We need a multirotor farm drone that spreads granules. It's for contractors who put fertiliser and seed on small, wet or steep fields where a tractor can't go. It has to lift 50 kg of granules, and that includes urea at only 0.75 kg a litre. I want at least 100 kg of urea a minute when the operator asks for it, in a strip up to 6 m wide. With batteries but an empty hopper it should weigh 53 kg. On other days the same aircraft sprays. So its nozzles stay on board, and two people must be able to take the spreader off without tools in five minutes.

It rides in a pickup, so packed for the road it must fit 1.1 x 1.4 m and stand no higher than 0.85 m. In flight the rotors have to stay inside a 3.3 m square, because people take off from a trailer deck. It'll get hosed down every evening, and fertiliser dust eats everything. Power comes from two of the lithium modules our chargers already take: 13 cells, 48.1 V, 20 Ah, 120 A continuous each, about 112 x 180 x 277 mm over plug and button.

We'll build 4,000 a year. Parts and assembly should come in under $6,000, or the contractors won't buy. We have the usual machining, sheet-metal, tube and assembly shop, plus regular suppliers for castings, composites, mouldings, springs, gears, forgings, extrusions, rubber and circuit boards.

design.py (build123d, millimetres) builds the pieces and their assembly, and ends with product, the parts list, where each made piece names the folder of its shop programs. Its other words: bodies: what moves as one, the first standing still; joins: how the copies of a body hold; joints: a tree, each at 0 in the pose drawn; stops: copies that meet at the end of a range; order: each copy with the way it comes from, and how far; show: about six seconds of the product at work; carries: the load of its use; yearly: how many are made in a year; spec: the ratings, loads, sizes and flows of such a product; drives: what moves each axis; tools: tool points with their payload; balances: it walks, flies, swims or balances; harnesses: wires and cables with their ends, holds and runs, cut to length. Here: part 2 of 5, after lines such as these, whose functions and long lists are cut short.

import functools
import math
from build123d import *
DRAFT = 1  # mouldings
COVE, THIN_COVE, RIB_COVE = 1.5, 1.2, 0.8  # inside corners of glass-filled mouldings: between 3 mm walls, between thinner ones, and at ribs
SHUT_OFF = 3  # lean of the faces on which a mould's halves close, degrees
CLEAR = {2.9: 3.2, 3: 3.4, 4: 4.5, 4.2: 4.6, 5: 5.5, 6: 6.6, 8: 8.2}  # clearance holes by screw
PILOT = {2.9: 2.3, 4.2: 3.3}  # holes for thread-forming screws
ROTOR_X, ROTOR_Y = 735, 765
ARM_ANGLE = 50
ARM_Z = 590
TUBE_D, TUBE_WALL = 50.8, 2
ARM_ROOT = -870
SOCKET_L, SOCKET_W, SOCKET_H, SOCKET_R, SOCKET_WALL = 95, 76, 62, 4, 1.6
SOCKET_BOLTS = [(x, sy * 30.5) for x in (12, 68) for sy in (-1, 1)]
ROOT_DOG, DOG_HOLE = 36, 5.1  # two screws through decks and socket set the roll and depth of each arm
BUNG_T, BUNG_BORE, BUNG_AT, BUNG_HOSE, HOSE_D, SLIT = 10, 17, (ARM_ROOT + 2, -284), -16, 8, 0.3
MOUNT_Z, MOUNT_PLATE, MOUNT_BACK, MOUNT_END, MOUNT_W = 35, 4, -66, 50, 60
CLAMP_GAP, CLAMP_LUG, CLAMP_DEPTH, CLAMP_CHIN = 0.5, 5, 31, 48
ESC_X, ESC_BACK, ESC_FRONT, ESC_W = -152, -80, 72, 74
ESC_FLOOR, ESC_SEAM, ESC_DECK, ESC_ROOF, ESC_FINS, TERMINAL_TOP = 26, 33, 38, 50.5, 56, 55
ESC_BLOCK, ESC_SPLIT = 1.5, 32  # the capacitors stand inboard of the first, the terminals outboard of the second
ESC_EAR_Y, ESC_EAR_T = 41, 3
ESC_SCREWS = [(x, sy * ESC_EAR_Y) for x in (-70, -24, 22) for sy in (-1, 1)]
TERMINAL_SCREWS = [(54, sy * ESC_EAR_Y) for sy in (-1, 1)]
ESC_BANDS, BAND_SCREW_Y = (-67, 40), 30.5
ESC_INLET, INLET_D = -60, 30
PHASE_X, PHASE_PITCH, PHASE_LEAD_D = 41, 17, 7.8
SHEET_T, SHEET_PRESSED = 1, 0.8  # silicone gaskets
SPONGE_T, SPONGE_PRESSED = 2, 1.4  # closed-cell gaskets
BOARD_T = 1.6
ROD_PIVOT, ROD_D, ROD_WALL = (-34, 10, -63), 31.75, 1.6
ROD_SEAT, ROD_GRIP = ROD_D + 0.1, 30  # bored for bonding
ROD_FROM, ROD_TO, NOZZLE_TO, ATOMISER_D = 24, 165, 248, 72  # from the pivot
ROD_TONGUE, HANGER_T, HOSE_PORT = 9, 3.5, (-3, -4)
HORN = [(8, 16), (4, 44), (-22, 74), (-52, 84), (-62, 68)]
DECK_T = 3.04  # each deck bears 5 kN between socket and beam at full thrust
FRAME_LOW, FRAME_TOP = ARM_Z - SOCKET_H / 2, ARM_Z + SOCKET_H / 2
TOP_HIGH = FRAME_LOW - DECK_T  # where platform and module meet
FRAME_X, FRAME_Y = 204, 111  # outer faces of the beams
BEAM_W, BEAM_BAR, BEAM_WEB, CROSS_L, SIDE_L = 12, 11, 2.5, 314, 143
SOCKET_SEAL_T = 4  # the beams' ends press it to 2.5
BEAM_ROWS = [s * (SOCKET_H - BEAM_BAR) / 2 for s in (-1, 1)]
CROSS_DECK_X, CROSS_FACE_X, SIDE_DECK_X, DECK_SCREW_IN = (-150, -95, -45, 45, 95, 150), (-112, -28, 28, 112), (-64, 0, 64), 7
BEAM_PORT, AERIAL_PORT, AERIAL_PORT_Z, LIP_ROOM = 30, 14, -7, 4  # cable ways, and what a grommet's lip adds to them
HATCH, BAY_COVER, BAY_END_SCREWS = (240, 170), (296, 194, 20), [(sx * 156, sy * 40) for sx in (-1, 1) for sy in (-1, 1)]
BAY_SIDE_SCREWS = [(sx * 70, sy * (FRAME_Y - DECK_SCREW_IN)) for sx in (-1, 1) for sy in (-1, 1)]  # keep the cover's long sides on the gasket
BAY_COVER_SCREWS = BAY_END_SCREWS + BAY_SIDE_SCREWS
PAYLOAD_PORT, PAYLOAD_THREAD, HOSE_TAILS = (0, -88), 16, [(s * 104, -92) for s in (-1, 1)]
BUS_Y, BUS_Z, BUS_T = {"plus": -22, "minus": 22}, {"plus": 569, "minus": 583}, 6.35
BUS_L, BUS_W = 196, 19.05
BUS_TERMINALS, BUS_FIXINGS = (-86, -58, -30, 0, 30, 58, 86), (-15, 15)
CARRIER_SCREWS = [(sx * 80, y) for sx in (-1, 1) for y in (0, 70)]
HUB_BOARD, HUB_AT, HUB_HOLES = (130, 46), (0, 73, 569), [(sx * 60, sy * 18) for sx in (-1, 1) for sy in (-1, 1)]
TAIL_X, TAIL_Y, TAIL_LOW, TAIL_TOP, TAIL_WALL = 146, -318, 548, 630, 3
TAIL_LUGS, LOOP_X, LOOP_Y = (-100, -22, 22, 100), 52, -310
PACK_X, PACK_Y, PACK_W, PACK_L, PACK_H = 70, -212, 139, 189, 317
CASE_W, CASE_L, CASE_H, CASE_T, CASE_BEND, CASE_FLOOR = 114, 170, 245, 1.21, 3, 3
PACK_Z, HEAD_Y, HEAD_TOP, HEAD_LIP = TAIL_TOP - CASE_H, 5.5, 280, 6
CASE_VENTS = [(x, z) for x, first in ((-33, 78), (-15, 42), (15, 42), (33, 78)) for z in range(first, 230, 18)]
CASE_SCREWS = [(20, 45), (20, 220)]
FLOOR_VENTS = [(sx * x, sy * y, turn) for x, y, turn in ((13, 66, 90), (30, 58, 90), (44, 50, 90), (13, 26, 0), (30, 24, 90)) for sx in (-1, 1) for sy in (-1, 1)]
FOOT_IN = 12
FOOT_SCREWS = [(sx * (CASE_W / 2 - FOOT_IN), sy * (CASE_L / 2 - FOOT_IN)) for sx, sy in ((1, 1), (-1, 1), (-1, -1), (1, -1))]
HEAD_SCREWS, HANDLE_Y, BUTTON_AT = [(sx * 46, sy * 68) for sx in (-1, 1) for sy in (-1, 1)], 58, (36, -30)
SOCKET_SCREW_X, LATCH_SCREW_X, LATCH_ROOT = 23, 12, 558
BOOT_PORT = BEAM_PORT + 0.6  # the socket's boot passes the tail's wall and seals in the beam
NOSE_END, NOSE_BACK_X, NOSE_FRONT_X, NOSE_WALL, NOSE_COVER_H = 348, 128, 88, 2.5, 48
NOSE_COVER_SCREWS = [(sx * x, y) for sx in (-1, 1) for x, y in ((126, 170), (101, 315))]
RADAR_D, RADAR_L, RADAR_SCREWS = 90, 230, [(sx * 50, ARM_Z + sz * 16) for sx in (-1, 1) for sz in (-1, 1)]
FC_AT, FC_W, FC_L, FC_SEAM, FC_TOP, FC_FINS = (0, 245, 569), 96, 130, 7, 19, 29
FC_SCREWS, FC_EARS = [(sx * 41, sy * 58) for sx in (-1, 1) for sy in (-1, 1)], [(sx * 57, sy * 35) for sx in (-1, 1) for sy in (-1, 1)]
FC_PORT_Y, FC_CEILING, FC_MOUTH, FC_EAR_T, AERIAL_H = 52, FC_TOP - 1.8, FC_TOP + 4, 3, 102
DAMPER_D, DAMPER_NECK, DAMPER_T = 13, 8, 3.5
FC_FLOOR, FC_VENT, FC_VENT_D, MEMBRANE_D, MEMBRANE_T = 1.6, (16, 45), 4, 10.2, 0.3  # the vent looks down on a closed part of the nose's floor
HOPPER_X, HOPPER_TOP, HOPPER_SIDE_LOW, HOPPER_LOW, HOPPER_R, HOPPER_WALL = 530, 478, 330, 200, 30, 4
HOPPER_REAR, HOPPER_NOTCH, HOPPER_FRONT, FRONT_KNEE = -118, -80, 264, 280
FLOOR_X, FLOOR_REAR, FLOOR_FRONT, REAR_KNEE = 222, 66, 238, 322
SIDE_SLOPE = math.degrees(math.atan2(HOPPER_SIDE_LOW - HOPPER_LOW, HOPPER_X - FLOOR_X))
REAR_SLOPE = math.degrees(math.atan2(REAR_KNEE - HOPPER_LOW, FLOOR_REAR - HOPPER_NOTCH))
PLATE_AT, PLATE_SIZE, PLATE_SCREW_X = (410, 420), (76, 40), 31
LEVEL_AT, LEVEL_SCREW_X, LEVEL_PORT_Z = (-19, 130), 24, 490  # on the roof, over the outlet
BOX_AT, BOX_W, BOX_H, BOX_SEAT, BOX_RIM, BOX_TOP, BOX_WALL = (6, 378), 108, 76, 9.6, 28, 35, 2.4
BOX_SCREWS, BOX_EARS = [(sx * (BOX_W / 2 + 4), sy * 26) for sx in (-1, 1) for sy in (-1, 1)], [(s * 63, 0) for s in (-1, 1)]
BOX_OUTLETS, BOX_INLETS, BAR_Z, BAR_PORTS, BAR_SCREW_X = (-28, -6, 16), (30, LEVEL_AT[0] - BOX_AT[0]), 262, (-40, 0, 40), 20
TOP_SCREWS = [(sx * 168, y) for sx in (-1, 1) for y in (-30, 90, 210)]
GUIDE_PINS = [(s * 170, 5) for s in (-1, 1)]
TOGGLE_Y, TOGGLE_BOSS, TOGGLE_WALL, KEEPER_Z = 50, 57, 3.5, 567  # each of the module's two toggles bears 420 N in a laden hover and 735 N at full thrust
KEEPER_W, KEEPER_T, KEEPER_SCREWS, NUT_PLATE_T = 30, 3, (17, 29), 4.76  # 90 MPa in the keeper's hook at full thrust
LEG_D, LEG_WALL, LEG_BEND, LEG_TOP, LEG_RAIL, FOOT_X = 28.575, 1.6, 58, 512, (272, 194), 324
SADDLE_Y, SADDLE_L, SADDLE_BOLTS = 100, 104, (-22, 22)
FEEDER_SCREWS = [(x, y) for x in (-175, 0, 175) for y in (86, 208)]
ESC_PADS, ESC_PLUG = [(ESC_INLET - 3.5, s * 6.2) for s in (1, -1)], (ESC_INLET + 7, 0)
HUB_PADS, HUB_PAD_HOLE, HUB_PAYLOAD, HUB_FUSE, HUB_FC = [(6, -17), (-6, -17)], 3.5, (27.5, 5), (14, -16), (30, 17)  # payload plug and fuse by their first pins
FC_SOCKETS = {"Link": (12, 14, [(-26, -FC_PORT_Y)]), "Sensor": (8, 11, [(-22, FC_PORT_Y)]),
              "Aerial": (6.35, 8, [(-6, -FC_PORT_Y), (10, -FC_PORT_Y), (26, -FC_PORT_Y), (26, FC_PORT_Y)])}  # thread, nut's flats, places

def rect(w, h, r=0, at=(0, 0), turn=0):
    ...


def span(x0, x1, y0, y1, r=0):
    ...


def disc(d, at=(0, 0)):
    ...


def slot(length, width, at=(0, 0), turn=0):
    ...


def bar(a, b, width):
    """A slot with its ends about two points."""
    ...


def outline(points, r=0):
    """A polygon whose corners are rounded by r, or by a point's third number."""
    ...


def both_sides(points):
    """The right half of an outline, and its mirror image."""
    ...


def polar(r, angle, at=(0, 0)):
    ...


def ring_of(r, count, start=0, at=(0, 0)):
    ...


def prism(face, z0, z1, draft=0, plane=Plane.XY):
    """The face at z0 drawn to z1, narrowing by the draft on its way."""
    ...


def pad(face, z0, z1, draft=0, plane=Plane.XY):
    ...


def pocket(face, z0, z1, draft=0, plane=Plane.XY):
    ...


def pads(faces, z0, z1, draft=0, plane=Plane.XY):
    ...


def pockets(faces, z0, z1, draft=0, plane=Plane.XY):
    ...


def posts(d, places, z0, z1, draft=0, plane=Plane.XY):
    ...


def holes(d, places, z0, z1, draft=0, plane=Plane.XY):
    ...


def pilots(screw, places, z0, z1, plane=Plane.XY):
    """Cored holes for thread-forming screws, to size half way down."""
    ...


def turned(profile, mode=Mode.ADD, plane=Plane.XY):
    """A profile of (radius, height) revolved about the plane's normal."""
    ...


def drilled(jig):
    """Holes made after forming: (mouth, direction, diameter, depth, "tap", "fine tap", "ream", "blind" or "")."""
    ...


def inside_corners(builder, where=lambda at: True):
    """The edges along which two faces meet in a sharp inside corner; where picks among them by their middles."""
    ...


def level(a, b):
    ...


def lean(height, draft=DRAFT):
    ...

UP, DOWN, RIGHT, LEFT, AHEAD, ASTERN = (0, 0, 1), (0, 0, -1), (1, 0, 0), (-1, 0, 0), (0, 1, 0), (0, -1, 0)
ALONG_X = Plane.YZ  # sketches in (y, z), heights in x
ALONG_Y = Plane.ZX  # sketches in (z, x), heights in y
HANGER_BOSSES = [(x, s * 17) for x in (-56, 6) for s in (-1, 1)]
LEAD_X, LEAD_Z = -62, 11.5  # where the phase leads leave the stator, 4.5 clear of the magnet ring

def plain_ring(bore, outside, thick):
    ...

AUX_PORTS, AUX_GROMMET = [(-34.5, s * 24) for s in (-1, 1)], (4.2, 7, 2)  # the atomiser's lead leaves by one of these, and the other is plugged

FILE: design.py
ESC_PEGS, ESC_PROPS = [(x, s * 28.5) for x in (-73, 47) for s in (-1, 1)], [(-6, y) for y in (-8.6, 13)]  # carry the board
GASKET_PEGS = [(62, s * 20) for s in (-1, 1)]  # keep the gasket in its place while the case goes on
INLET_SEAL = (INLET_D - 2.6, INLET_D + 2.4, SPONGE_T)
BOARD_TOP = ESC_SEAM + BOARD_T


def controller_plan(inset=0, back=ESC_BACK, front=ESC_FRONT):
    return span(back + inset, front - inset, inset - ESC_W / 2, ESC_W / 2 - inset, 5 - inset)


def controller_ears(places):
    return [bar((x, math.copysign(ESC_W / 2 + 1.8, y)), (x, y), 7) for x, y in places]


def make_controller_base():
    floor, rim, screws = ESC_FLOOR + 2, ESC_SEAM - SPONGE_PRESSED, ESC_SCREWS + TERMINAL_SCREWS
    with BuildPart() as base:
        pad(controller_plan(), ESC_FLOOR, rim, DRAFT)
        pads(controller_ears(screws), ESC_FLOOR, rim, DRAFT)
        pocket(controller_plan(2.4), rim, floor, DRAFT)
        fillet(inside_corners(base, lambda at: level(at.Z, floor)), THIN_COVE)
        posts(6.4, screws, rim, ESC_SEAM, DRAFT)  # set the gasket's squeeze
        posts(5, ESC_PEGS, floor, ESC_SEAM, DRAFT)
        posts(3, ESC_PEGS, ESC_SEAM, BOARD_TOP - 0.2, DRAFT)
        posts(3, ESC_PROPS, floor, ESC_SEAM - 0.1, DRAFT)
        posts(4.4, GASKET_PEGS, floor, rim, DRAFT)
        posts(3, GASKET_PEGS, rim, ESC_SEAM + 1, DRAFT)
        feet = [(x, s * BAND_SCREW_Y) for x in ESC_BANDS for s in (-1, 1)]
        pads([rect(3, 2 * BAND_SCREW_Y, at=(x, 0)) for x in ESC_BANDS], ESC_FLOOR, CLAMP_GAP, 0.6)
        posts(6.6, feet, ESC_FLOOR, CLAMP_GAP, 0.6)
        pads([rect(ESC_BANDS[1] - ESC_BANDS[0], 2, at=(sum(ESC_BANDS) / 2, s * BAND_SCREW_Y)) for s in (-1, 1)], ESC_FLOOR, 14, DRAFT)
        fillet(inside_corners(base, lambda at: level(at.Z, ESC_FLOOR)), RIB_COVE)
        pocket(disc(TUBE_D), ESC_BACK, ESC_FRONT, 0, ALONG_X)
        pilots(2.9, feet, CLAMP_GAP, 13)
        holes(2.5, feet, floor, 15, 0.6)
        pilots(2.9, screws, ESC_SEAM, ESC_FLOOR)
        pad(disc(INLET_D + 0.05, (ESC_INLET, 0)), ESC_FLOOR, 17, DRAFT)  # clocks the base and shields the cables from the tube's edge
        pad(disc(INLET_SEAL[1], (ESC_INLET, 0)), floor, ESC_SEAM - SPONGE_PRESSED, DRAFT)
        pocket(disc(INLET_SEAL[0], (ESC_INLET, 0)), ESC_SEAM - SPONGE_PRESSED, 17, 0.6)
        holes(AUX_GROMMET[1], AUX_PORTS, ESC_FLOOR, floor)
    return base.part


def flat_frame(outside, inside, thick):
    with BuildPart() as frame:
        pad(outside, 0, thick)
        pocket(inside, 0, thick)
    return frame.part


def make_controller_gasket():
    with BuildPart() as gasket:
        pad(controller_plan(), 0, SPONGE_T)
        pocket(controller_plan(2.8, front=ESC_BOARD[1] + 4), 0, SPONGE_T)
        holes(3, GASKET_PEGS, 0, SPONGE_T)
    return gasket.part


def make_inlet_seal():
    """Presses on the board round its sockets, so that only these face the tube."""
    return plain_ring(*INLET_SEAL)


BAND_LUG, BAND_HORN = 4, 58


def make_controller_band():
    """Draws the base onto the tube; on a front arm its horn parks the spare plug."""
    with BuildPart() as band:
        pad(rect(10, 2 * TUBE_D), -CLAMP_GAP, -TUBE_D, DRAFT)
        add(prism(disc(TUBE_D + 4.4), -9, 9, 0, ALONG_X), mode=Mode.INTERSECT)
        pad(outline(both_sides([(5.2, -35, 4), (5.2, 35), (2.5, BAND_HORN, 2)])), -CLAMP_GAP, -CLAMP_GAP - BAND_LUG, DRAFT)
        pocket(disc(TUBE_D), -9, 9, 0, ALONG_X)
        holes(CLEAR[2.9], [(0, s * BAND_SCREW_Y) for s in (-1, 1)], 0, -9)
    return band.part


ESC_CEILING, COVER_LOW = BOARD_TOP + SHEET_PRESSED, ESC_DECK + SHEET_PRESSED
PHASES = [(PHASE_X, k * PHASE_PITCH) for k in (-1, 0, 1)]
TERMINAL_W, TERMINAL_H, COVER_WALL, LEAD_SEAL_T = 9, 8, 2, 4
LEAD_SEAL_X = ESC_FRONT - COVER_WALL - LEAD_SEAL_T


def make_controller_case():
    """Lid and heat sink of the whole board; only the three terminals pass through it."""
    ribs = range(-30, 31, 6)
    with BuildPart() as case:
        pad(controller_plan(), ESC_SEAM, ESC_DECK, 2)
        pads(controller_ears(ESC_SCREWS), ESC_SEAM, ESC_SEAM + ESC_EAR_T, 2)
        pads(controller_ears(TERMINAL_SCREWS), ESC_SEAM, ESC_DECK, 2)
        pad(controller_plan(0.3, front=ESC_BLOCK), ESC_DECK, ESC_ROOF, 2)
        pads([span(ESC_BACK + 4, ESC_SPLIT - 1.5, y - 1.2, y + 1.2) for y in ribs], ESC_DECK, ESC_FINS, 1.5)
        pocket(controller_plan(2.2), ESC_SEAM, ESC_CEILING, 3)
        pocket(controller_plan(2.4, front=ESC_BLOCK), ESC_CEILING, ESC_ROOF - 2.2, 2)
        pads([span(ESC_BACK + 1.5, x + 3, y - 1.6, y + 1.6) for x, y in ESC_PEGS[:2]], ESC_ROOF - 2.2, BOARD_TOP, 2)
        posts(6, ESC_PEGS[2:], ESC_CEILING, BOARD_TOP, 3)
        pockets([rect(TERMINAL_W + 4, TERMINAL_W + 4, 2, at) for at in PHASES], ESC_CEILING, ESC_DECK, 3)
        holes(CLEAR[2.9] + 0.4, ESC_SCREWS + TERMINAL_SCREWS, ESC_DECK, ESC_SEAM, 2)
    return case.part


def make_terminal_gasket():
    """Hugs the terminals, and lies between their lugs and the case."""
    with BuildPart() as gasket:
        pad(controller_plan(0.2, ESC_SPLIT), 0, SHEET_T)
        pockets([rect(TERMINAL_W - 0.2, TERMINAL_W - 0.2, 1, at) for at in PHASES], 0, SHEET_T)
    return gasket.part


def make_lead_seal():
    """Slit to go over the phase leads; the cover squeezes it shut behind its outer wall."""
    half, leads = ESC_W / 2 - COVER_WALL + 0.3, [(y, MOUNT_Z + LEAD_Z) for _, y in PHASES]
    with BuildPart() as seal:
        pad(span(-half, half, COVER_LOW, TERMINAL_TOP - COVER_WALL + 0.8), 0, LEAD_SEAL_T)
        holes(PHASE_LEAD_D, leads, 0, LEAD_SEAL_T)
        pockets([span(y - SLIT / 2, y + SLIT / 2, 0, z) for y, z in leads], 0, LEAD_SEAL_T)
    return seal.part


def make_terminal_cover():
    ceiling, half = TERMINAL_TOP - COVER_WALL, ESC_W / 2 - COVER_WALL
    with BuildPart() as cover:
        pad(span(ESC_SPLIT, ESC_FRONT, -ESC_W / 2, ESC_W / 2, 3), COVER_LOW, TERMINAL_TOP, DRAFT)
        fillet(cover.edges().group_by(Axis.Z)[-1], 2)
        pads(controller_ears(TERMINAL_SCREWS), COVER_LOW, COVER_LOW + ESC_EAR_T + 0.5, DRAFT)
        posts(6.4, TERMINAL_SCREWS, COVER_LOW, ESC_DECK, DRAFT)
        pocket(span(ESC_SPLIT + COVER_WALL, ESC_FRONT - COVER_WALL, -half, half, 1.5), COVER_LOW, ceiling, DRAFT)
        pads([span(ESC_SPLIT + 1, LEAD_SEAL_X + 0.5, k * PHASE_PITCH - 0.8, k * PHASE_PITCH + 0.8) for k in (-1.5, -0.5, 0.5, 1.5)], ceiling, COVER_LOW, 0.6)  # part the phases
        fillet(inside_corners(cover, lambda at: abs(at.Y) < half), COVER_WALL / 2)
        pockets([rect(2 * COVER_WALL + 2, PHASE_LEAD_D + 3, at=(ESC_FRONT, y)) for _, y in PHASES], COVER_LOW, ceiling - 1.5, SHUT_OFF)
        holes(CLEAR[2.9] + 0.2, TERMINAL_SCREWS, COVER_LOW + ESC_EAR_T + 0.5, ESC_DECK, 0.6)
    return cover.part


def bare_board(face, fixings, wire_holes=()):
    with BuildPart() as board:
        pad(face, 0, BOARD_T)
        pockets([*(disc(3.2, at) for at in fixings), *wire_holes], 0, BOARD_T)
    return board.part


ESC_BOARD = (-77, 52, -33.5, 33.5)
POWER_SOCKET, SOCKET_DROP = (6, 8, 14), 2  # bore, outside and length; how far it stands under the board


def make_controller_board():
    return bare_board(span(*ESC_BOARD, 2), ESC_PEGS, [disc(POWER_SOCKET[1] + 0.2, at) for at in ESC_PADS])


def make_power_socket():
    bore, outside, length = POWER_SOCKET
    with BuildPart() as socket:
        pad(disc(outside), 0, length)
        pocket(disc(bore), 0, length - 2)
    return socket.part


def make_phase_terminal():
    with BuildPart() as terminal:
        pad(rect(TERMINAL_W, TERMINAL_W, 1), 0, TERMINAL_H)
        pocket(disc(5), 0, TERMINAL_H)
    return terminal.part


def make_gap_pad():
    """The transistors hang under the board; their heat comes up through its vias and this pad to the fins."""
    with BuildPart() as gap_pad:
        pad(span(ESC_BLOCK, ESC_SPLIT + 2, -32.5, 32.5), BOARD_TOP, BOARD_TOP + SHEET_T)
    return gap_pad.part


def make_spare_plug():
    """The capped atomiser plug of a front arm, pushed onto the band's horn."""
    with BuildPart() as plug:
        pad(rect(20, 16, 3, (0, BAND_HORN - 6)), -10, 5)
        add(make_controller_band(), mode=Mode.SUBTRACT)
    return plug.part


# ---------------------------------------------------------------- spray rods

CHEEK_GAP = ROD_TONGUE + 2.16


def hanger_screws(hand):
    return [(x, hand * y) for x, y in HANGER_BOSSES[:3]]


def hanger_jig(hand):
    return [((ROD_PIVOT[0], hand * ROD_PIVOT[1] + 10, ROD_PIVOT[2]), ASTERN, CLEAR[8], 20, ""),
            ((HOSE_PORT[0], hand * HOSE_PORT[1], -CLAMP_DEPTH), DOWN, 12, HANGER_T + 2.5, "fine tap")]


def rod_hanger(hand, raw):
    """Carries the spray rod's pivot; its horn fends off knocks from the side."""
    top, under = -CLAMP_DEPTH, -CLAMP_DEPTH - HANGER_T
    x, y, z = ROD_PIVOT[0], hand * ROD_PIVOT[1], ROD_PIVOT[2]
    horn = [(u, hand * v) for u, v in HORN]

    def bars(less):
        return [bar(a, b, w - less) for a, b, w in zip(horn, horn[1:], (22, 26, 23, 13))]
    with BuildPart() as hanger:
        pad(span(-64, 11, -23, 23, 6), top, under, DRAFT)
        pad(span(x - 14, x + 15, y, y + hand * 18, 3), top, under, DRAFT)
        pads(bars(0)[1:], top, top - 26, DRAFT)
        pad(span(-10, 11.5, hand * 12, hand * 46, 4), top, top - 24, DRAFT)
        fillet(inside_corners(hanger, lambda at: top - 20 < at.Z < under + 0.1), THIN_COVE)
        pockets(bars(5)[1:], top, top - 23.5, DRAFT)
        pocket(span(-7.5, 9, hand * 14.5, hand * 46, 2), top, top - 21.5, DRAFT)
        fillet(inside_corners(hanger, lambda at: level(at.Z, top - 23.5) or level(at.Z, top - 21.5)), THIN_COVE)
        pads([rect(28, 4.2, 1.5, (x + 1, y + s * (CHEEK_GAP / 2 + 1.8))) for s in (-1, 1)], under, z - 11, 0.6)
        pad(span(x + 11.6, x + 14.8, y - 7, y + 7), under, z - 11, 0.6)  # stops the rod upright
        fillet(inside_corners(hanger, lambda at: at.X < x + 16 and abs(at.Y - y) < 12), RIB_COVE)
        for s in (-1, 1):
            gusset = prism(outline([(y + s * 8, under), (y + s * 17, under), (y + s * 10, z), (y + s * 8, z)]), x - 20, x + 20, 0, ALONG_X)
            add([gusset & prism(rect(3, 60, at=(x + u, y)), under, z - 1, 0.6) for u in (-9.5, 10)])
        holes(CLEAR[4.2], hanger_screws(hand), top, under)
        if not raw:
            drilled(hanger_jig(hand))
    return hanger.part


def make_right_rod_hanger(raw=False):
    return rod_hanger(1, raw)


def make_left_rod_hanger(raw=False):
    return rod_hanger(-1, raw)


ROD_HEAD_JIG = [((0, ROD_TONGUE, 0), ASTERN, CLEAR[8], 2 * ROD_TONGUE, "")]
ROD_RIVET = ROD_FROM + 18


def make_rod_head(raw=False):
    """z runs from the pivot along the rod."""
    with BuildPart() as head:
        pad(disc(ROD_D + 7), ROD_FROM - 3, ROD_FROM + ROD_GRIP, 0.6)
        pad(rect(ROD_D + 7.4, 5), ROD_FROM - 3, ROD_FROM, 0.6)  # a flat for the gate
        add(prism(rect(30, ROD_TONGUE + 0.4), ROD_FROM - 3, -12, 0.6) & prism(outline(both_sides([(11.3, -11.3, 11), (12.2, ROD_FROM)])), -5, 5, 0, Plane.XZ))
        pocket(rect(17, 4.2), ROD_FROM, 9, 2)
        if raw:
            pocket(disc(ROD_SEAT - 0.5), ROD_FROM + ROD_GRIP, ROD_FROM, 1)
        else:
            pocket(disc(ROD_SEAT), ROD_FROM + ROD_GRIP, ROD_FROM)
            drilled(ROD_HEAD_JIG + rod_screw_jig(CLEAR[2.9], ROD_D / 2 + 3.3))
    return head.part


def rod_screw_jig(d, r, stations=(ROD_RIVET,)):
    return [((-r, 0, z), RIGHT, d, 5, "") for z in stations]


ROD_JIG = rod_screw_jig(PILOT[2.9], ROD_D / 2, (ROD_RIVET, ROD_TO - 10))


def make_spray_rod():
    with BuildPart() as rod:
        pad(disc(ROD_D), ROD_FROM, ROD_TO)
        pocket(disc(ROD_D - 2 * ROD_WALL), ROD_FROM, ROD_TO)
        drilled(ROD_JIG)
    return rod.part


NOZZLE_INLET = (14, 28)
NOZZLE_TAPS = [((NOZZLE_INLET[0], s * NOZZLE_INLET[1], NOZZLE_TO - 10), UP, 8, 7.6, "tap") for s in (-1, 1)]


def make_atomiser_motor():
    with BuildPart() as motor:
        r = ROD_D / 2 + 3.3
        turned([(ROD_D / 2 + 0.05, ROD_TO - 20), (r, ROD_TO - 20), (r, ROD_TO + 2), (22, ROD_TO + 10), (22, NOZZLE_TO - 26), (17, NOZZLE_TO - 18), (17, NOZZLE_TO), (3.05, NOZZLE_TO),
                (3.05, NOZZLE_TO - 20), (0, NOZZLE_TO - 20), (0, ROD_TO), (ROD_D / 2 + 0.05, ROD_TO)])
        inlets = [(NOZZLE_INLET[0], s * NOZZLE_INLET[1]) for s in (-1, 1)]
        pads([slot(44, 12, (x / 2, y / 2), math.degrees(math.atan2(y, x))) for x, y in inlets], NOZZLE_TO - 10, NOZZLE_TO - 1)
        drilled(NOZZLE_TAPS)
        holes(4, inlets, NOZZLE_TO - 4, NOZZLE_TO)
        pocket(disc(6.1), NOZZLE_TO - 20, NOZZLE_TO)
        drilled(rod_screw_jig(CLEAR[2.9], r, (ROD_TO - 10,)))
    return motor.part


def make_nozzle_fitting():
    with BuildPart() as fitting:
        pad(outline(ring_of(9, 6)), 8, 24)
        pad(disc(14), 0, 8)
        pad(disc(8), -7, 30)
        pocket(disc(4), -7, 30)
    return fitting.part


ATOMISER_TAP = [((0, 0, NOZZLE_TO + 11), DOWN, 3, 7, "tap")]


def atomiser_section(play=0):
    return (disc(6 + 2 * play) & span(-4, 2.5 + play, -4, 4)).face()


def make_atomiser_shaft():
    with BuildPart() as shaft:
        pad(disc(6), NOZZLE_TO - 20, NOZZLE_TO + 2)
        pad(atomiser_section(), NOZZLE_TO + 2, NOZZLE_TO + 11)
        drilled(ATOMISER_TAP)
    return shaft.part


def make_atomiser_disc():
    z = NOZZLE_TO + 12
    with BuildPart() as atomiser:
        pad(disc(ATOMISER_D), z, z + 2.4, DRAFT)
        pad(disc(12), z, z - 9, DRAFT)
        pads([rect(20, 1.4, at=polar(25, a), turn=a) for a in range(0, 360, 15)], z, z - 5, DRAFT)
        pocket(atomiser_section(0.05), z - 9, z - 1)
        pocket(disc(CLEAR[3]), z - 1, z + 3)
    return atomiser.part


def make_hose_coupling():
    with BuildPart() as cap:
        turned([(2, HANGER_T), (6, HANGER_T), (6, 0), (11, 0), (11, -14, 8), (2, -14)])
    return cap.part


def make_hose_tail():
    """The spray hose's end hangs free while the spreader is fitted."""
    with BuildPart() as tail:
        with BuildLine():
            path = FilletPolyline((0, 0, 4), (0, 0, -170), (14, 0, -232), radius=120)
        with BuildSketch(Plane.XY.offset(4)):
            Circle(5)
            Circle(3.5, mode=Mode.SUBTRACT)
        sweep(path=path)
    return tail.part


# ---------------------------------------------------------------- centre frame

ARMS = [("front right", "front", ARM_ANGLE, -1), ("front left", "front", 180 - ARM_ANGLE, 1),
        ("rear left", "rear", 180 + ARM_ANGLE, -1), ("rear right", "rear", 360 - ARM_ANGLE, 1)]  # name, end, heading, side of the fold's pin
ARM_AT = [Location((math.copysign(ROTOR_X, polar(1, a)[0]), math.copysign(ROTOR_Y, polar(1, a)[1]), ARM_Z), (0, 0, a)) for _, _, a, _ in ARMS]


def spot(place, x=0, y=0, z=0):
    """A point of a placed frame, in the product's."""
    return [round(v, 3) for v in (place * Pos(x, y, z)).position]


def heading(place, x, y, z):
    return [round(v, 6) for v in ((place * Pos(x, y, z)).position - place.position).normalized()]


DECK_BOLTS = [tuple(spot(arm, ARM_ROOT + x, y)[:2]) for arm in ARM_AT for x, y in SOCKET_BOLTS]
DECK_SCREWS = [(x, s * (FRAME_Y - DECK_SCREW_IN)) for s in (-1, 1) for x in CROSS_DECK_X] + [(s * (FRAME_X - DECK_SCREW_IN), y) for s in (-1, 1) for y in SIDE_DECK_X]
DECK_DOGS = [tuple(spot(arm, ARM_ROOT + ROOT_DOG)[:2]) for arm in ARM_AT]


def deck_plan():
    mouth = ARM_ROOT + SOCKET_L - 0.5
    corner = [tuple(spot(ARM_AT[0], x, y * SOCKET_W / 2)[:2]) for x, y in ((ARM_ROOT, -1), (mouth, -1), (mouth, 1), (ARM_ROOT, 1))]
    corner = [(FRAME_X, corner[0][1], 20), *corner[1:], (corner[3][0], FRAME_Y - 0.8)]
    return outline(both_sides([(x, -y, *r) for x, y, *r in corner[::-1]] + corner), 2)


def make_lower_deck():
    with BuildPart() as deck:
        pad(deck_plan(), 0, DECK_T)
        holes(CLEAR[5], DECK_BOLTS + DECK_SCREWS + DECK_DOGS, 0, DECK_T)
        holes(CLEAR[4.2], CARRIER_SCREWS, 0, DECK_T)
        holes(10.4, GUIDE_PINS, 0, DECK_T)
        holes(9.5, HOSE_TAILS, 0, DECK_T)
        holes(PAYLOAD_THREAD + 0.2, [PAYLOAD_PORT], 0, DECK_T)
    return deck.part


def make_peg_cap():
    """Bonded over a guide pin's hole, which would let water into the bay; the pin's tip stands inside."""
    with BuildPart() as cap:
        turned([(0, 6.2), (6, 6.2, 1), (6.2, 0), (11, 0), (10.9, 1.8), (8, 1.8, RIB_COVE), (7.8, 8, 2.5), (0, 8)])
    return cap.part


def make_upper_deck():
    with BuildPart() as deck:
        pad(deck_plan(), 0, DECK_T)
        holes(CLEAR[5], DECK_BOLTS + DECK_SCREWS + DECK_DOGS, 0, DECK_T)
        holes(PILOT[4.2], BAY_COVER_SCREWS, 0, DECK_T)
        pocket(rect(*HATCH, 50), 0, DECK_T)
    return deck.part


def make_grommet(bore, hole, wall, blind=False):
    lip = hole / 2 + min(1.5, hole / 7)
    with BuildPart() as grommet:
        turned([(bore / 2, -2), (lip, -2), (lip, 0), (hole / 2, 0), (hole / 2, wall), (lip, wall), (lip, wall + 2), (bore / 2, wall + 2)])
        if blind:
            pad(disc(bore), -2, -1.4)
    return grommet.part


def make_socket_seal():
    """Shuts the bay's corner: it covers the socket's cells, and both beams and both decks press into it."""
    return flat_frame(rect(SOCKET_W - 1, SOCKET_H + 1), slot(43, 32, turn=90), SOCKET_SEAL_T)


PAYLOAD_MOUTH, PAYLOAD_BACK = -9, 13


def make_payload_socket():
    with BuildPart() as socket:
        pad(outline(ring_of(11, 6)), -3, 0)
        pad(disc(17), PAYLOAD_MOUTH, -3)
        pad(disc(PAYLOAD_THREAD), 0, PAYLOAD_BACK)
    return socket.part


def make_panel_nut(thread, flats, high):
    return flat_frame(outline(ring_of(flats / math.sqrt(3), 6)), disc(thread), high)


def beam_section():
    """A channel with its outer face at y = 0 and two bars thick enough to tap."""
    h, inner = SOCKET_H / 2, SOCKET_H / 2 - BEAM_BAR
    return outline([(0, -h), (0, h), (-BEAM_W, h), (-BEAM_W, inner), (-BEAM_WEB, inner, 3), (-BEAM_WEB, -inner, 3), (-BEAM_W, -inner), (-BEAM_W, -h)], 0.6)


def deck_taps(stations):
    return [((x, -DECK_SCREW_IN, s * SOCKET_H / 2), (0, 0, -s), 5, BEAM_BAR + 2, "tap") for x in stations for s in (-1, 1)]


CROSS_JIG = (deck_taps(CROSS_DECK_X) + [((x, 0, z), ASTERN, 5, BEAM_W + 2, "tap") for x in CROSS_FACE_X for z in BEAM_ROWS]
             + [((s * PACK_X, 0, 0), ASTERN, BEAM_PORT, BEAM_WEB, "") for s in (-1, 1)] + [((0, 0, AERIAL_PORT_Z), ASTERN, AERIAL_PORT, BEAM_WEB, "")]
             + [((s * PACK_X + t * SOCKET_SCREW_X, 0, 0), ASTERN, CLEAR[4], BEAM_WEB, "") for s in (-1, 1) for t in (-1, 1)]
             + [((x, y - FRAME_Y, SOCKET_H / 2), DOWN, CLEAR[5], 7.5, "blind") for x, y in BAY_SIDE_SCREWS if y > 0])  # the last two clear the tips of the bay cover's screws
SIDE_JIG = deck_taps(SIDE_DECK_X) + [((-TOGGLE_Y, 0, KEEPER_Z + z - ARM_Z), ASTERN, CLEAR[5], BEAM_WEB, "") for z in KEEPER_SCREWS]


def beam(length, jig):
    with BuildPart() as part:
        pad(beam_section(), -length / 2, length / 2, 0, ALONG_X)
        drilled(jig)
    return part.part


def make_cross_beam():
    return beam(CROSS_L, CROSS_JIG)


def make_side_beam():
    return beam(SIDE_L, SIDE_JIG)


def make_bay_cover():
    w, length, h = BAY_COVER
    with BuildPart() as cover:
        pad(rect(w, length, 40), 0, h, 25)
        fillet(cover.edges().group_by(Axis.Z)[-1], 4)
        pads([rect(26, 14, 5, (x - math.copysign(6, x), y)) for x, y in BAY_END_SCREWS], 0, 2.5, DRAFT)
        pads([rect(14, 23, 5, (x, y - math.copysign(6, y))) for x, y in BAY_SIDE_SCREWS], 0, 2.5, DRAFT)
        pads([slot(110, 2, (x, 0), 90) for x in range(-90, 91, 30)], h, h + 1.2, 5)
        pocket(rect(w - 4.6, length - 4.6, 37.7), 0, h - 2, 25)
        fillet(inside_corners(cover, lambda at: level(at.Z, h - 2)), 2)
        fillet(inside_corners(cover, lambda at: level(at.Z, h)), RIB_COVE)
        posts(9, BAY_COVER_SCREWS, 0, -SPONGE_PRESSED, DRAFT)  # set the gasket's squeeze
        holes(CLEAR[4.2], BAY_COVER_SCREWS, -SPONGE_PRESSED, 3)
    return cover.part


def make_bay_gasket():
    w, length, _ = BAY_COVER
    return flat_frame(rect(w + 2, length + 2, 41), rect(w - 10, length - 10, 35), SPONGE_T)

def make_busbar_carrier():
    top = FRAME_LOW + 2
    board = [(HUB_AT[0] + x, HUB_AT[1] + y) for x, y in HUB_HOLES]
    with BuildPart() as carrier:
        pad(span(-100, 100, -36, FRAME_Y - BEAM_W - 1, 8), FRAME_LOW, top, DRAFT)
        posts(8.6, CARRIER_SCREWS, top, top + 9.5, DRAFT)
        posts(6.6, board, top, HUB_AT[2], DRAFT)
        for pole, y in BUS_Y.items():
            fixings = [(x, y) for x in BUS_FIXINGS]
            posts(9, fixings, top, BUS_Z[pole], 0.6)
            pads([rect(2.4, 22, at=(s * x, y)) for x in (44, 72, 95) for s in (-1, 1)], top, BUS_Z[pole], 0.6)
            pilots(4.2, fixings, BUS_Z[pole], BUS_Z[pole] - 8)  # blind, so that no live screw faces the deck
        fillet(inside_corners(carrier, lambda at: level(at.Z, top)), RIB_COVE)
        holes(5, [(x, BUS_Y["minus"]) for x in BUS_FIXINGS], FRAME_LOW, BUS_Z["minus"] - 11.5, DRAFT)
        pilots(4.2, CARRIER_SCREWS, top + 9.5, FRAME_LOW)
        pilots(2.9, board, HUB_AT[2], FRAME_LOW)
    return carrier.part


BUS_JIG = [((x, 0, BUS_T), DOWN, 5, BUS_T + 2, "tap") for x in BUS_TERMINALS] + [((x, 0, BUS_T), DOWN, CLEAR[4.2], BUS_T, "") for x in BUS_FIXINGS]


def make_busbar():
    with BuildPart() as bar:
        pad(rect(BUS_L, BUS_W), 0, BUS_T)
        drilled(BUS_JIG)
    return bar.part


def make_hub_board():
    pegs = [disc(3, (HUB_PAYLOAD[0] + x, HUB_PAYLOAD[1] - 6)) for x in (-5.2, 16.6)] + [disc(2.4, (HUB_FUSE[0] + 1.25, HUB_FUSE[1] + 6.4))]  # of the Mega-Fit socket and the fuse holder
    return bare_board(rect(*HUB_BOARD, 2), HUB_HOLES, [disc(HUB_PAD_HOLE, at) for at in HUB_PADS] + pegs)


# ---------------------------------------------------------------- tail and batteries

TAIL_SKIRT_Y = TAIL_Y + lean(LATCH_ROOT - TAIL_LOW, 0.6)
TAIL_JIG = [((s * PACK_X + t * LATCH_SCREW_X, TAIL_Y, LATCH_ROOT), AHEAD, 5.2, 5, "") for s in (-1, 1) for t in (-1, 1)]  # wide, to set the latch's height
PACK_GUIDE_X = PACK_W / 2 - 6.3
PACK_PLAY, SIDE_GUIDES, REAR_GUIDE = 0.5, (PACK_Y - 42, PACK_Y + 42), 26  # ribs hold the case to this play for 200 mm before its plug meets the blade
SKIRT_RELIEF = outline(both_sides([(48, TAIL_LOW - 1), (38, TAIL_LOW + 9, 4)]))
TAIL_FACE = FRAME_Y + 3.8  # where the screws' heads bear


def make_tail_frame(raw=False):
    under, outer, inner, rear = TAIL_TOP - TAIL_WALL, PACK_X + CASE_W / 2 + PACK_PLAY, PACK_X - CASE_W / 2 - PACK_PLAY, PACK_Y - CASE_L / 2 - PACK_PLAY
    rear_guides = [s * PACK_X + t * REAR_GUIDE for s in (-1, 1) for t in (-1, 1)]
    room = outline(both_sides([(TAIL_X - TAIL_WALL, TAIL_Y + TAIL_WALL, 19), (TAIL_X - TAIL_WALL, -FRAME_Y - TAIL_WALL, 3)]))
    with BuildPart() as tail:
        pad(outline(both_sides([(TAIL_X, TAIL_Y, 22), (TAIL_X, -90, 2)])), TAIL_LOW, TAIL_TOP, 0.6)
        fillet(tail.edges().group_by(Axis.Z)[-1], 1)
        pocket(span(-200, 200, -FRAME_Y, 0), TAIL_LOW, TAIL_TOP)
        pocket(room, TAIL_LOW, under, 0.6)
        fillet(inside_corners(tail), COVE)
        pad(span(-1.5, 1.5, TAIL_Y + 2, -FRAME_Y - 1), under, ARM_Z + 4, 0.6)
        pads([span(s * outer, s * (TAIL_X - 1.5), y - 1.6, y + 1.6) for s in (-1, 1) for y in SIDE_GUIDES], under, TAIL_LOW + 4, 0.55)
        pads([span(-inner, inner, y - 1.6, y + 1.6) for y in SIDE_GUIDES], under, ARM_Z + 6, 0.55)
        fillet([edge for edge in inside_corners(tail) if edge.length > 8], RIB_COVE)
        pads([slot(30, 11, (x, TAIL_Y + 7.5)) for x in TAIL_LUGS], TAIL_TOP, TAIL_TOP + 20, 6)
        pockets([slot(24.2, 5.8, (x, TAIL_Y + 7.5)) for x in TAIL_LUGS], under - COVE, TAIL_TOP + 17, 5)
        pads([slot(130, 3.6, (s * PACK_X + t * PACK_GUIDE_X, PACK_Y + HEAD_Y), 90) for s in (-1, 1) for t in (-1, 1)], TAIL_TOP, TAIL_TOP + 8, 5)  # locate the heads
        fillet(inside_corners(tail, lambda at: at.Z > TAIL_TOP + 1 or level(at.Z, TAIL_TOP) and at.Y > rear), RIB_COVE)
        posts(8, [(s * (LOOP_X + 10), LOOP_Y - 1) for s in (-1, 1)], under, under - 8, DRAFT)
        for s in (-1, 1):
            pocket(rect(CASE_W + 8, CASE_L + 8, 5, (s * PACK_X, PACK_Y)), under, TAIL_TOP + RIB_COVE)
            add(prism(span(s * PACK_X - 31, s * PACK_X + 31, -130, -FRAME_Y), under - COVE, TAIL_TOP, DRAFT) & prism(room, TAIL_LOW, TAIL_TOP, 0.6), mode=Mode.SUBTRACT)
            pocket(span(s * PACK_X - 19, s * PACK_X + 19, -306.9, -295), under, TAIL_TOP)
        pads([span(x - 1.6, x + 1.6, rear - 9, rear) for x in rear_guides], under, under - 12, 0.55)
        pads([span(s * outer, s * (outer + 10), y - 6, y + 6) for s in (-1, 1) for y in SIDE_GUIDES] + [span(-inner, inner, y - 6, y + 6) for y in SIDE_GUIDES]
             + [span(x - 5, x + 5, rear - 7, rear) for x in rear_guides], under, TAIL_TOP, 40)  # lead the case in
        pocket(SKIRT_RELIEF, -TAIL_Y - 5, -TAIL_Y + 1, 0, Plane.XZ)
        pilots(2.9, [(s * (LOOP_X + 10), LOOP_Y - 1) for s in (-1, 1)], under - 8, TAIL_TOP)
        pocket(disc(6, (LOOP_X - 2, LOOP_Y - 1)), under - COVE, TAIL_TOP)
        wall = (-FRAME_Y, -FRAME_Y - 5, 0, ALONG_Y)
        holes(CLEAR[5], [(ARM_Z + z, x) for x in CROSS_FACE_X for z in BEAM_ROWS], *wall)
        holes(CLEAR[4], [(ARM_Z, s * PACK_X + t * SOCKET_SCREW_X) for s in (-1, 1) for t in (-1, 1)], *wall)
        holes(BOOT_PORT, [(ARM_Z, s * PACK_X) for s in (-1, 1)], *wall)
        holes(AERIAL_PORT + LIP_ROOM, [(ARM_Z + AERIAL_PORT_Z, 0)], *wall)
        if not raw:
            drilled(TAIL_JIG)
    return tail.part


LATCH_FACE = PACK_Y + HEAD_Y - PACK_L / 2 - 0.4


def make_battery_latch():
    """A long leaf whose barb springs over the lip of the battery's head; a thumb pushes it back."""
    back, seat, ledge = LATCH_FACE - 3, TAIL_SKIRT_Y + TAIL_WALL + 0.03, TAIL_TOP + HEAD_LIP + 0.1
    bosses = [(LATCH_ROOT, s * LATCH_SCREW_X) for s in (-1, 1)]
    with BuildPart() as latch:
        pad(span(TAIL_LOW - 10, ledge + 26, -18, 18, 4), LATCH_FACE, back, DRAFT, ALONG_Y)
        pad(outline([(LATCH_FACE - 1, ledge), (LATCH_FACE + 2.1, ledge), (LATCH_FACE + 2.1, ledge + 1), (LATCH_FACE - 1, ledge + 10)]), -14, 14, 0, ALONG_X)
        posts(9, bosses, back, seat, DRAFT, ALONG_Y)
        pilots(4.2, bosses, seat, LATCH_FACE, ALONG_Y)
    return latch.part


def make_loop_aerial():
    with BuildPart() as aerial:
        with BuildLine():
            path = FilletPolyline((-LOOP_X + 2, 0, 2), (-LOOP_X + 2, 0, 20), (-LOOP_X + 10, 0, 50), (LOOP_X - 10, 0, 50), (LOOP_X - 2, 0, 20), (LOOP_X - 2, 0, 2), radius=10)
        with BuildSketch(Plane((-LOOP_X + 2, 0, 2))):
            Circle(4.2)
        sweep(path=path)
        pads([slot(24, 9, (s * (LOOP_X + 3), 0)) for s in (-1, 1)], 0, 3)
        holes(CLEAR[2.9], [(s * (LOOP_X + 10), 0) for s in (-1, 1)], 0, 3)
    return aerial.part


BLADE, BLADE_Y, BLADE_PLAY, BOOT_END = (48, 3.6), -FRAME_Y - 9.5, 0.9, BEAM_WEB - FRAME_Y  # the slot has more play than the guides, and only its springs touch the blade


def make_battery_socket():
    """Its sealing boot fills the port in the beam."""
    with BuildPart() as socket:
        pad(span(-30, 30, -TAIL_FACE - 0.1, PACK_Y + CASE_L / 2 + PACK_PLAY, 1.5), ARM_Z - 18, TAIL_TOP - 0.2)
        chamfer(socket.edges().group_by(Axis.Z)[-1], 1.2)
        pad(rect(*BLADE, 1, (0, BLADE_Y)), TAIL_TOP - 1, TAIL_TOP + 11)
        pad(rect(*BLADE, 1, (0, BLADE_Y)), TAIL_TOP + 11, TAIL_TOP + 14, 15)
        pad(span(ARM_Z - 5, ARM_Z + 5, -28, 28), -TAIL_FACE - 1, -TAIL_FACE + 0.32, 0, ALONG_Y)
        pad(disc(BEAM_PORT, (ARM_Z, 0)), -TAIL_FACE - 1, BOOT_END, 0, ALONG_Y)
        holes(4, [(ARM_Z, s * SOCKET_SCREW_X) for s in (-1, 1)], -FRAME_Y, -124, 0, ALONG_Y)
    return socket.part


def make_cell_module():
    """Thirteen pouch cells sealed in a frame that takes the screws, with the protection board, button and plug on top."""
    w, length, floor = CASE_W - 2 * CASE_T, CASE_L - 2 * CASE_T, CASE_FLOOR + CASE_T
    end, wide, tight = BLADE[0] / 2 + BLADE_PLAY, BLADE[1] / 2 + BLADE_PLAY, BLADE[1] / 2
    with BuildPart() as module:
        pad(rect(w - 8, length - 8, 4), floor + 4, CASE_H)
        pads([rect(w, 16, at=(0, s * y)) for y in {y for y, _ in CASE_SCREWS} for s in (-1, 1)], floor + 4, CASE_H)
        posts(12, FOOT_SCREWS, floor, floor + 4)
        pad(rect(w - 6, length - 14, 6), CASE_H, HEAD_TOP - 10)
        pad(span(-29, 29, 70, BLADE_Y - PACK_Y + 4.6, 1), CASE_H, HEAD_TOP - 14)
        pad(disc(15, BUTTON_AT), HEAD_TOP - 10, HEAD_TOP + 1)
        pocket(outline(both_sides([(wide + 1, 0), (wide, 2), (wide, 4), (tight, 7), (tight, 10), (wide, 11), (wide, 15)])), -end, end, 0, Plane((0, BLADE_Y - PACK_Y, CASE_H), x_dir=AHEAD, z_dir=RIGHT))
        drilled(MODULE_TAPS)
    return module.part


MODULE_TAPS = ([((x, y, CASE_FLOOR + CASE_T), UP, 3, 9, "tap") for x, y in FOOT_SCREWS] + [((x, y, HEAD_TOP - 10), DOWN, 4, 10, "tap") for x, y in HEAD_SCREWS]
               + [((sx * (CASE_W / 2 - CASE_T), sy * y, z), (-sx, 0, 0), 3, 7, "tap") for y, z in CASE_SCREWS for sx in (-1, 1) for sy in (-1, 1)])
SHELL_LOW, SHELL_SEAM, VENT = CASE_FLOOR + CASE_T, 0.2, (11, 4)


def make_battery_shell():
    """Half of the perforated case."""
    x, y = CASE_W / 2, CASE_L / 2
    with BuildPart() as shell:
        pad(outline([(x, SHELL_SEAM), (x, y, CASE_BEND + CASE_T), (-x, y, CASE_BEND + CASE_T), (-x, SHELL_SEAM), (CASE_T - x, SHELL_SEAM),
                     (CASE_T - x, y - CASE_T, CASE_BEND), (x - CASE_T, y - CASE_T, CASE_BEND), (x - CASE_T, SHELL_SEAM)]), SHELL_LOW, CASE_H)
        pockets([slot(*VENT, (z, u)) for u, z in CASE_VENTS], y - 2, y, 0, ALONG_Y)
        holes(CLEAR[3], CASE_SCREWS, -x, x, 0, ALONG_X)
    return shell.part


def make_battery_floor():
    with BuildPart() as floor:
        pad(rect(CASE_W, CASE_L, CASE_BEND + CASE_T), 0, CASE_T)
        pockets([slot(13 if abs(x) < 20 else 10, 5, (x, y), turn) for x, y, turn in FLOOR_VENTS], 0, CASE_T)
        holes(CLEAR[3], FOOT_SCREWS, 0, CASE_T)
    return floor.part


def make_battery_foot():
    """A corner bumper, about its screw."""
    out = FOOT_IN + 3
    with BuildPart() as foot:
        pad(outline([(out, out, 7), (-12, out, 1), (-12, 2), (2, -12), (out, -12, 1)], 6), 0, 40)
        pocket(span(-40, FOOT_IN, -40, FOOT_IN, CASE_BEND + CASE_T), CASE_FLOOR, 41)
        pocket(outline([(-30, 12), (-2, 12), (17, 38), (30, 38), (30, 50), (-30, 50)]), -40, 40, 0, Plane((0, 0, 0), x_dir=(1, 1, 0), z_dir=(1, -1, 0)))
        pocket(disc(CLEAR[3]), 0, CASE_FLOOR)
        pocket(disc(7), 0, 1.8)
    return foot.part


def make_battery_head():
    handle = [(0, s * HANDLE_Y) for s in (-1, 1)]
    with BuildPart() as head:
        pad(rect(PACK_W - 4, PACK_L - 3, 14, (0, HEAD_Y + 0.5)), CASE_H, HEAD_TOP, DRAFT)
        fillet(head.edges().group_by(Axis.Z)[-1], 4)
        pad(rect(PACK_W, PACK_L, 16, (0, HEAD_Y)), CASE_H, CASE_H + HEAD_LIP, DRAFT)
        pocket(rect(PACK_W - 8.4, PACK_L - 7.4, 12, (0, HEAD_Y + 0.5)), CASE_H, HEAD_TOP - 2.6, DRAFT)
        fillet(inside_corners(head, lambda at: level(at.Z, HEAD_TOP - 2.6)), COVE)
        chamfer(head.faces().sort_by(Axis.Z)[0].inner_wires()[0].edges(), RIB_COVE)  # clears the roots of the frame's ribs
        posts(9, HEAD_SCREWS, HEAD_TOP - 2.6, HEAD_TOP - 10, DRAFT)
        fillet(inside_corners(head, lambda at: level(at.Z, HEAD_TOP - 2.6)), RIB_COVE)
        holes(CLEAR[4], HEAD_SCREWS, HEAD_TOP - 10, HEAD_TOP)
        holes(CLEAR[4.2], handle, HEAD_TOP - 3, HEAD_TOP)
        pocket(disc(15.6, BUTTON_AT), HEAD_TOP - 3, HEAD_TOP)
    return head.part


def make_battery_handle():
    h = PACK_H - HEAD_TOP
    feet = [(0, s * HANDLE_Y) for s in (-1, 1)]
    with BuildPart() as handle:
        pad(slot(2 * HANDLE_Y + 22, 22, turn=90), h - 11, h, 3)
        fillet(handle.edges().group_by(Axis.Z)[-1], 4)
        pocket(slot(2 * HANDLE_Y + 16, 16, turn=90), h - 11, h - 3, 3)
        posts(11, feet, h - 3, 0, 0.6)
        fillet(inside_corners(handle), RIB_COVE)
        pilots(4.2, feet, 0, 18)
        holes(5.5, feet, h, 20, DRAFT)
    return handle.part


# ---------------------------------------------------------------- nose

def nose_plan(inset=0, back=FRAME_Y, end=NOSE_END, r=4):
    taper = (NOSE_BACK_X - NOSE_FRONT_X) / (NOSE_END - FRAME_Y)
    return outline(both_sides([(NOSE_BACK_X - inset - taper * (y - FRAME_Y), y) for y in (back + inset, end - inset)]), r)


def nose_wall(z):
    """The end walls' thickness at a height."""
    return NOSE_WALL + lean(FRAME_TOP - z, 0.6)


def make_nose_frame():
    floor = TOP_HIGH + NOSE_WALL
    ears = [(FC_AT[0] + x, FC_AT[1] + y) for x, y in FC_EARS]
    with BuildPart() as nose:
        pad(nose_plan(0, FRAME_Y - 6, NOSE_END + 6), FRAME_TOP + 2, TOP_HIGH, 0.6)
        add(prism(span(-200, 200, FRAME_Y, NOSE_END), 0, 700), mode=Mode.INTERSECT)
        pads([rect(18, 10, 3.5, (x - math.copysign(4, x), y)) for x, y in NOSE_COVER_SCREWS], FRAME_TOP + 2, FRAME_TOP - 1, DRAFT)
        posts(8.6, NOSE_COVER_SCREWS, FRAME_TOP - 1, FRAME_TOP - 9, DRAFT)
        pocket(nose_plan(NOSE_WALL), FRAME_TOP + 2, floor, 0.6)
        posts(8.6, ears, floor, FC_AT[2] - DAMPER_T, DRAFT)
        fillet(inside_corners(nose, lambda at: level(at.Z, floor)), THIN_COVE)
        holes(PILOT[4.2], ears, TOP_HIGH, FC_AT[2] - DAMPER_T)
        holes(PILOT[4.2], NOSE_COVER_SCREWS, FRAME_TOP + 2, FRAME_TOP - 9)
        pockets([slot(70, 6, (x, FC_AT[1]), 90) for x in range(-36, 37, 18)], TOP_HIGH, floor)
        holes(CLEAR[5], [(ARM_Z + z, x) for x in CROSS_FACE_X for z in BEAM_ROWS], FRAME_Y, FRAME_Y + 4, 0, ALONG_Y)
        holes(BEAM_PORT + LIP_ROOM, [(ARM_Z, s * PACK_X) for s in (-1, 1)], FRAME_Y, FRAME_Y + 4, DRAFT, ALONG_Y)
        holes(CLEAR[4], [(z, x) for x, z in RADAR_SCREWS], NOSE_END, NOSE_END - 4, 0, ALONG_Y)
        holes(14, [(ARM_Z + 15, 0)], NOSE_END, NOSE_END - 4, DRAFT, ALONG_Y)
    return nose.part


def make_nose_cover():
    """A crowned hood that falls away toward the radar."""
    def hood(wall):
        sides = prism(nose_plan(wall * 1.06, FRAME_Y + 1, r=22 - wall), 0, NOSE_COVER_H + 2, 18)
        crown = outline([(FRAME_Y - 9, -5), (FRAME_Y - 9, NOSE_COVER_H - 8 - wall), (215, NOSE_COVER_H + 1 - wall, 400 - wall), (NOSE_END + 9, 20 - wall), (NOSE_END + 9, -5)])
        solid = (sides & prism(crown, -200, 200, 0, ALONG_X)).solid()
        return solid.fillet(8 - wall, [e for e in solid.edges() if e.bounding_box().min.Z > 5 and not (abs(e.center().X) < 1 and 140 < e.center().Y < 320)])
    with BuildPart() as cover:
        add(hood(0))
        pads([rect(22, 12, 4.5, (x - math.copysign(5, x), y)) for x, y in NOSE_COVER_SCREWS], 0, 2.5, DRAFT)
        add(hood(2), mode=Mode.SUBTRACT)
        holes(CLEAR[4.2], NOSE_COVER_SCREWS, 0, 3)
        pockets([rect(20, 7, at=(s * 120, 150)) for s in (-1, 1)], 0, 6, 3)  # the aerials' leads
    return cover.part


FC_JIG = [((x, y, FC_SEAM), DOWN, 3, FC_SEAM + 1, "tap") for x, y in FC_SCREWS]  # the screws' locking patches seal these


def make_flight_controller_base(raw=False):
    rim = FC_SEAM - SHEET_PRESSED
    with BuildPart() as base:
        pad(rect(FC_W, FC_L, 5), 0, rim, 2)
        pads([slot(26, 16, (x - math.copysign(5, x), y)) for x, y in FC_EARS], 0, FC_EAR_T, 3)
        pocket(rect(FC_W - 4, FC_L - 4, 3), rim, FC_FLOOR, 3)
        posts(6.6, FC_SCREWS, FC_FLOOR, FC_SEAM, 3)
        holes(FC_VENT_D, [FC_VENT], FC_FLOOR, 0, 3)
        holes(DAMPER_NECK + 0.3, FC_EARS, FC_EAR_T, 0, 3)
        pockets([rect(12, DAMPER_NECK - 0.8, at=(x + math.copysign(6, x), y)) for x, y in FC_EARS], FC_EAR_T, 0, 3)
        if not raw:
            drilled(FC_JIG)
    return base.part


def make_flight_controller_gasket():
    return flat_frame(rect(FC_W, FC_L, 5), rect(FC_W - 5.4, FC_L - 5.4, 2.3), SHEET_T)


def make_vent_membrane():
    """Lets the outside air's pressure reach the barometer, and keeps water out."""
    with BuildPart() as membrane:
        pad(disc(MEMBRANE_D), 0, MEMBRANE_T)
    return membrane.part


def make_damper():
    """Keeps the rotors' 64 to 85 Hz from the inertial sensor; the screw bears on its flanged sleeve."""
    bore, r, neck, top = CLEAR[4.2] / 2, DAMPER_D / 2, DAMPER_NECK / 2, FC_EAR_T + DAMPER_T
    with BuildPart() as damper:
        turned([(bore, -DAMPER_T), (r, -DAMPER_T, 1.5), (r, 0), (neck, 0), (neck, FC_EAR_T), (r, FC_EAR_T), (r, top, 1.5), (bore, top)])
    return damper.part


def make_board_socket(kind):
    """Stands on the board; the O-ring on its shoulder bears under the case's top."""
    thread, flats, _ = FC_SOCKETS[kind]
    with BuildPart() as socket:
        pad(disc(flats + 1), FC_SEAM + BOARD_T, FC_CEILING)
        pad(disc(thread), FC_CEILING, FC_MOUTH)
    return socket.part


def make_flight_controller_case():
    with BuildPart() as case:
        pad(rect(FC_W - 0.5, FC_L - 0.5, 5), FC_SEAM, FC_TOP, 2)
        pads([rect(2, 80, at=(x, 0)) for x in range(-42, 43, 6)], FC_TOP, FC_FINS, 2)
        pocket(rect(FC_W - 4, FC_L - 4, 3), FC_SEAM, FC_CEILING, 3)
        pads([rect(9, 9, 2, (x + math.copysign(1, x), y + math.copysign(1, y))) for x, y in FC_SCREWS], FC_CEILING, FC_SEAM + BOARD_T, 2)
        holes(CLEAR[3] + 0.6, FC_SCREWS, FC_SEAM + BOARD_T, FC_TOP, 2)
        pockets([disc(thread + 0.4, at) for thread, _, places in FC_SOCKETS.values() for at in places], FC_CEILING, FC_TOP, 3)
    return case.part


FC_BOARD = (FC_W - 6, FC_L - 6)


def make_flight_controller_board():
    return bare_board(rect(*FC_BOARD, 2), FC_SCREWS, [disc(1.7, leg) for at in FC_SOCKETS["Aerial"][2] for leg in (at, *ring_of(3.6, 4, 45, at))])


RADAR_Y = NOSE_END + 52
RADAR_TAPS = [((x, NOSE_END, z), AHEAD, 4, 11, "tap") for x, z in RADAR_SCREWS]


def make_sensor_module():
    with BuildPart() as module:
        pad(disc(RADAR_D, (RADAR_Y, ARM_Z)), -RADAR_L / 2, RADAR_L / 2 - 36, 0, ALONG_X)
        fillet(module.edges().filter_by(GeomType.CIRCLE), 8)
        pad(rect(RADAR_D - 4, RADAR_D - 4, 20, (RADAR_Y, ARM_Z)), RADAR_L / 2 - 40, RADAR_L / 2, 0, ALONG_X)
        pad(rect(52, 130, 6, (ARM_Z, 0)), NOSE_END, RADAR_Y, 0, ALONG_Y)
        posts(18, [(ARM_Z + z, RADAR_L / 2 - 19) for z in (-13, 13)], RADAR_Y, RADAR_Y + RADAR_D / 2 + 1, 0, ALONG_Y)  # camera and lamp
        pad(rect(70, 44, 6, (0, RADAR_Y)), ARM_Z, ARM_Z - RADAR_D / 2 - 6)  # terrain radar
        drilled(RADAR_TAPS)
    return module.part


def make_rtk_aerial():
    with BuildPart() as aerial:
        turned([(0, 0), (21, 0), (21, 18, 2), (16, 21), (16, AERIAL_H, 4), (0, AERIAL_H)])
        pad(slot(74, 13, turn=90), 0, 2.5)
        holes(CLEAR[5], [(0, y) for _, y in SOCKET_BOLTS[2:]], 0, 3)
    return aerial.part


# ---------------------------------------------------------------- hopper

def hopper_core():
    """The hopper less its edge radius: two lobes over a floor that falls to the outlet from all sides."""
    r = HOPPER_R
    front = Plane((0, FLOOR_FRONT, HOPPER_LOW), x_dir=RIGHT, z_dir=(0, FRONT_KNEE - HOPPER_LOW, FLOOR_FRONT - HOPPER_FRONT))
    with BuildPart() as core:
        pad(span(r - HOPPER_X, HOPPER_X - r, HOPPER_REAR + r, HOPPER_FRONT - r), HOPPER_LOW + r, HOPPER_TOP - r)
        for face in (slope_plane(1), slope_plane(-1), rear_plane(HOPPER_LOW), front):
            pocket(rect(3000, 3000), -r, 600, 0, face)
        notch = [Wire.make_polygon([(x, y, z) for x, y in both_sides([(half + 90, HOPPER_REAR + r - 12), (half, HOPPER_NOTCH + r)])]) for half, z in ((95, 300), (195, HOPPER_TOP))]
        add(Solid.make_loft(notch, ruled=True), mode=Mode.SUBTRACT)
    return core.solid()


def slope_plane(side, y=0):
    """A lobe's floor; its normal looks out and down."""
    x, z = polar(1, SIDE_SLOPE - 90)
    return Plane((side * FLOOR_X, y, HOPPER_LOW), x_dir=AHEAD, z_dir=(side * x, 0, z))


def rear_plane(height):
    """The sloping rear face at a height; its normal looks out and down, its y runs up the slope."""
    y, z = polar(1, -90 - REAR_SLOPE)
    return Plane((0, FLOOR_REAR - (height - HOPPER_LOW) / math.tan(math.radians(REAR_SLOPE)), height), x_dir=RIGHT, z_dir=(0, y, z))


def saddle_place(side):
    """On the leg's axis, x along it, z away from the hopper."""
    return Plane((side * LEG_RAIL[0], SADDLE_Y, LEG_RAIL[1]), x_dir=AHEAD, z_dir=slope_plane(side).z_dir).location


def on_rear(x, z, y=HOPPER_NOTCH):
    return Plane((x, y, z), x_dir=RIGHT, z_dir=ASTERN).location


SADDLE_RISE = slope_plane(1).to_local_coords(Vector(LEG_RAIL[0], 0, LEG_RAIL[1])).Z
NUT_FLANGE = 1
BOX_PLACE, BAR_PLACE, PLATE_PLACE, LEVEL_PLACE = (
    place * Pos(0, 0, NUT_FLANGE) for place in (on_rear(*BOX_AT), rear_plane(BAR_Z).location, on_rear(*PLATE_AT, HOPPER_REAR), Pos(*LEVEL_AT, HOPPER_TOP)))
FITTING_SCREWS = ([BOX_PLACE * Pos(*at) for at in BOX_EARS]
                  + [place * Pos(s * x, 0) for place, x in ((BAR_PLACE, BAR_SCREW_X), (LEVEL_PLACE, LEVEL_SCREW_X), (PLATE_PLACE, PLATE_SCREW_X)) for s in (-1, 1)])
RIVET_NUTS = ([Pos(x, y, HOPPER_TOP) for x, y in TOP_SCREWS] + [Pos(x, y, HOPPER_LOW) * Rot(180, 0, 0) for x, y in FEEDER_SCREWS]
              + [saddle_place(s) * Pos(x, 0, -SADDLE_RISE) for s in (1, -1) for x in SADDLE_BOLTS] + [place * Pos(0, 0, -NUT_FLANGE) for place in FITTING_SCREWS])
HOPPER_JIG = [(spot(p), heading(p, *DOWN), 7, HOPPER_WALL + 1, "") for p in RIVET_NUTS]
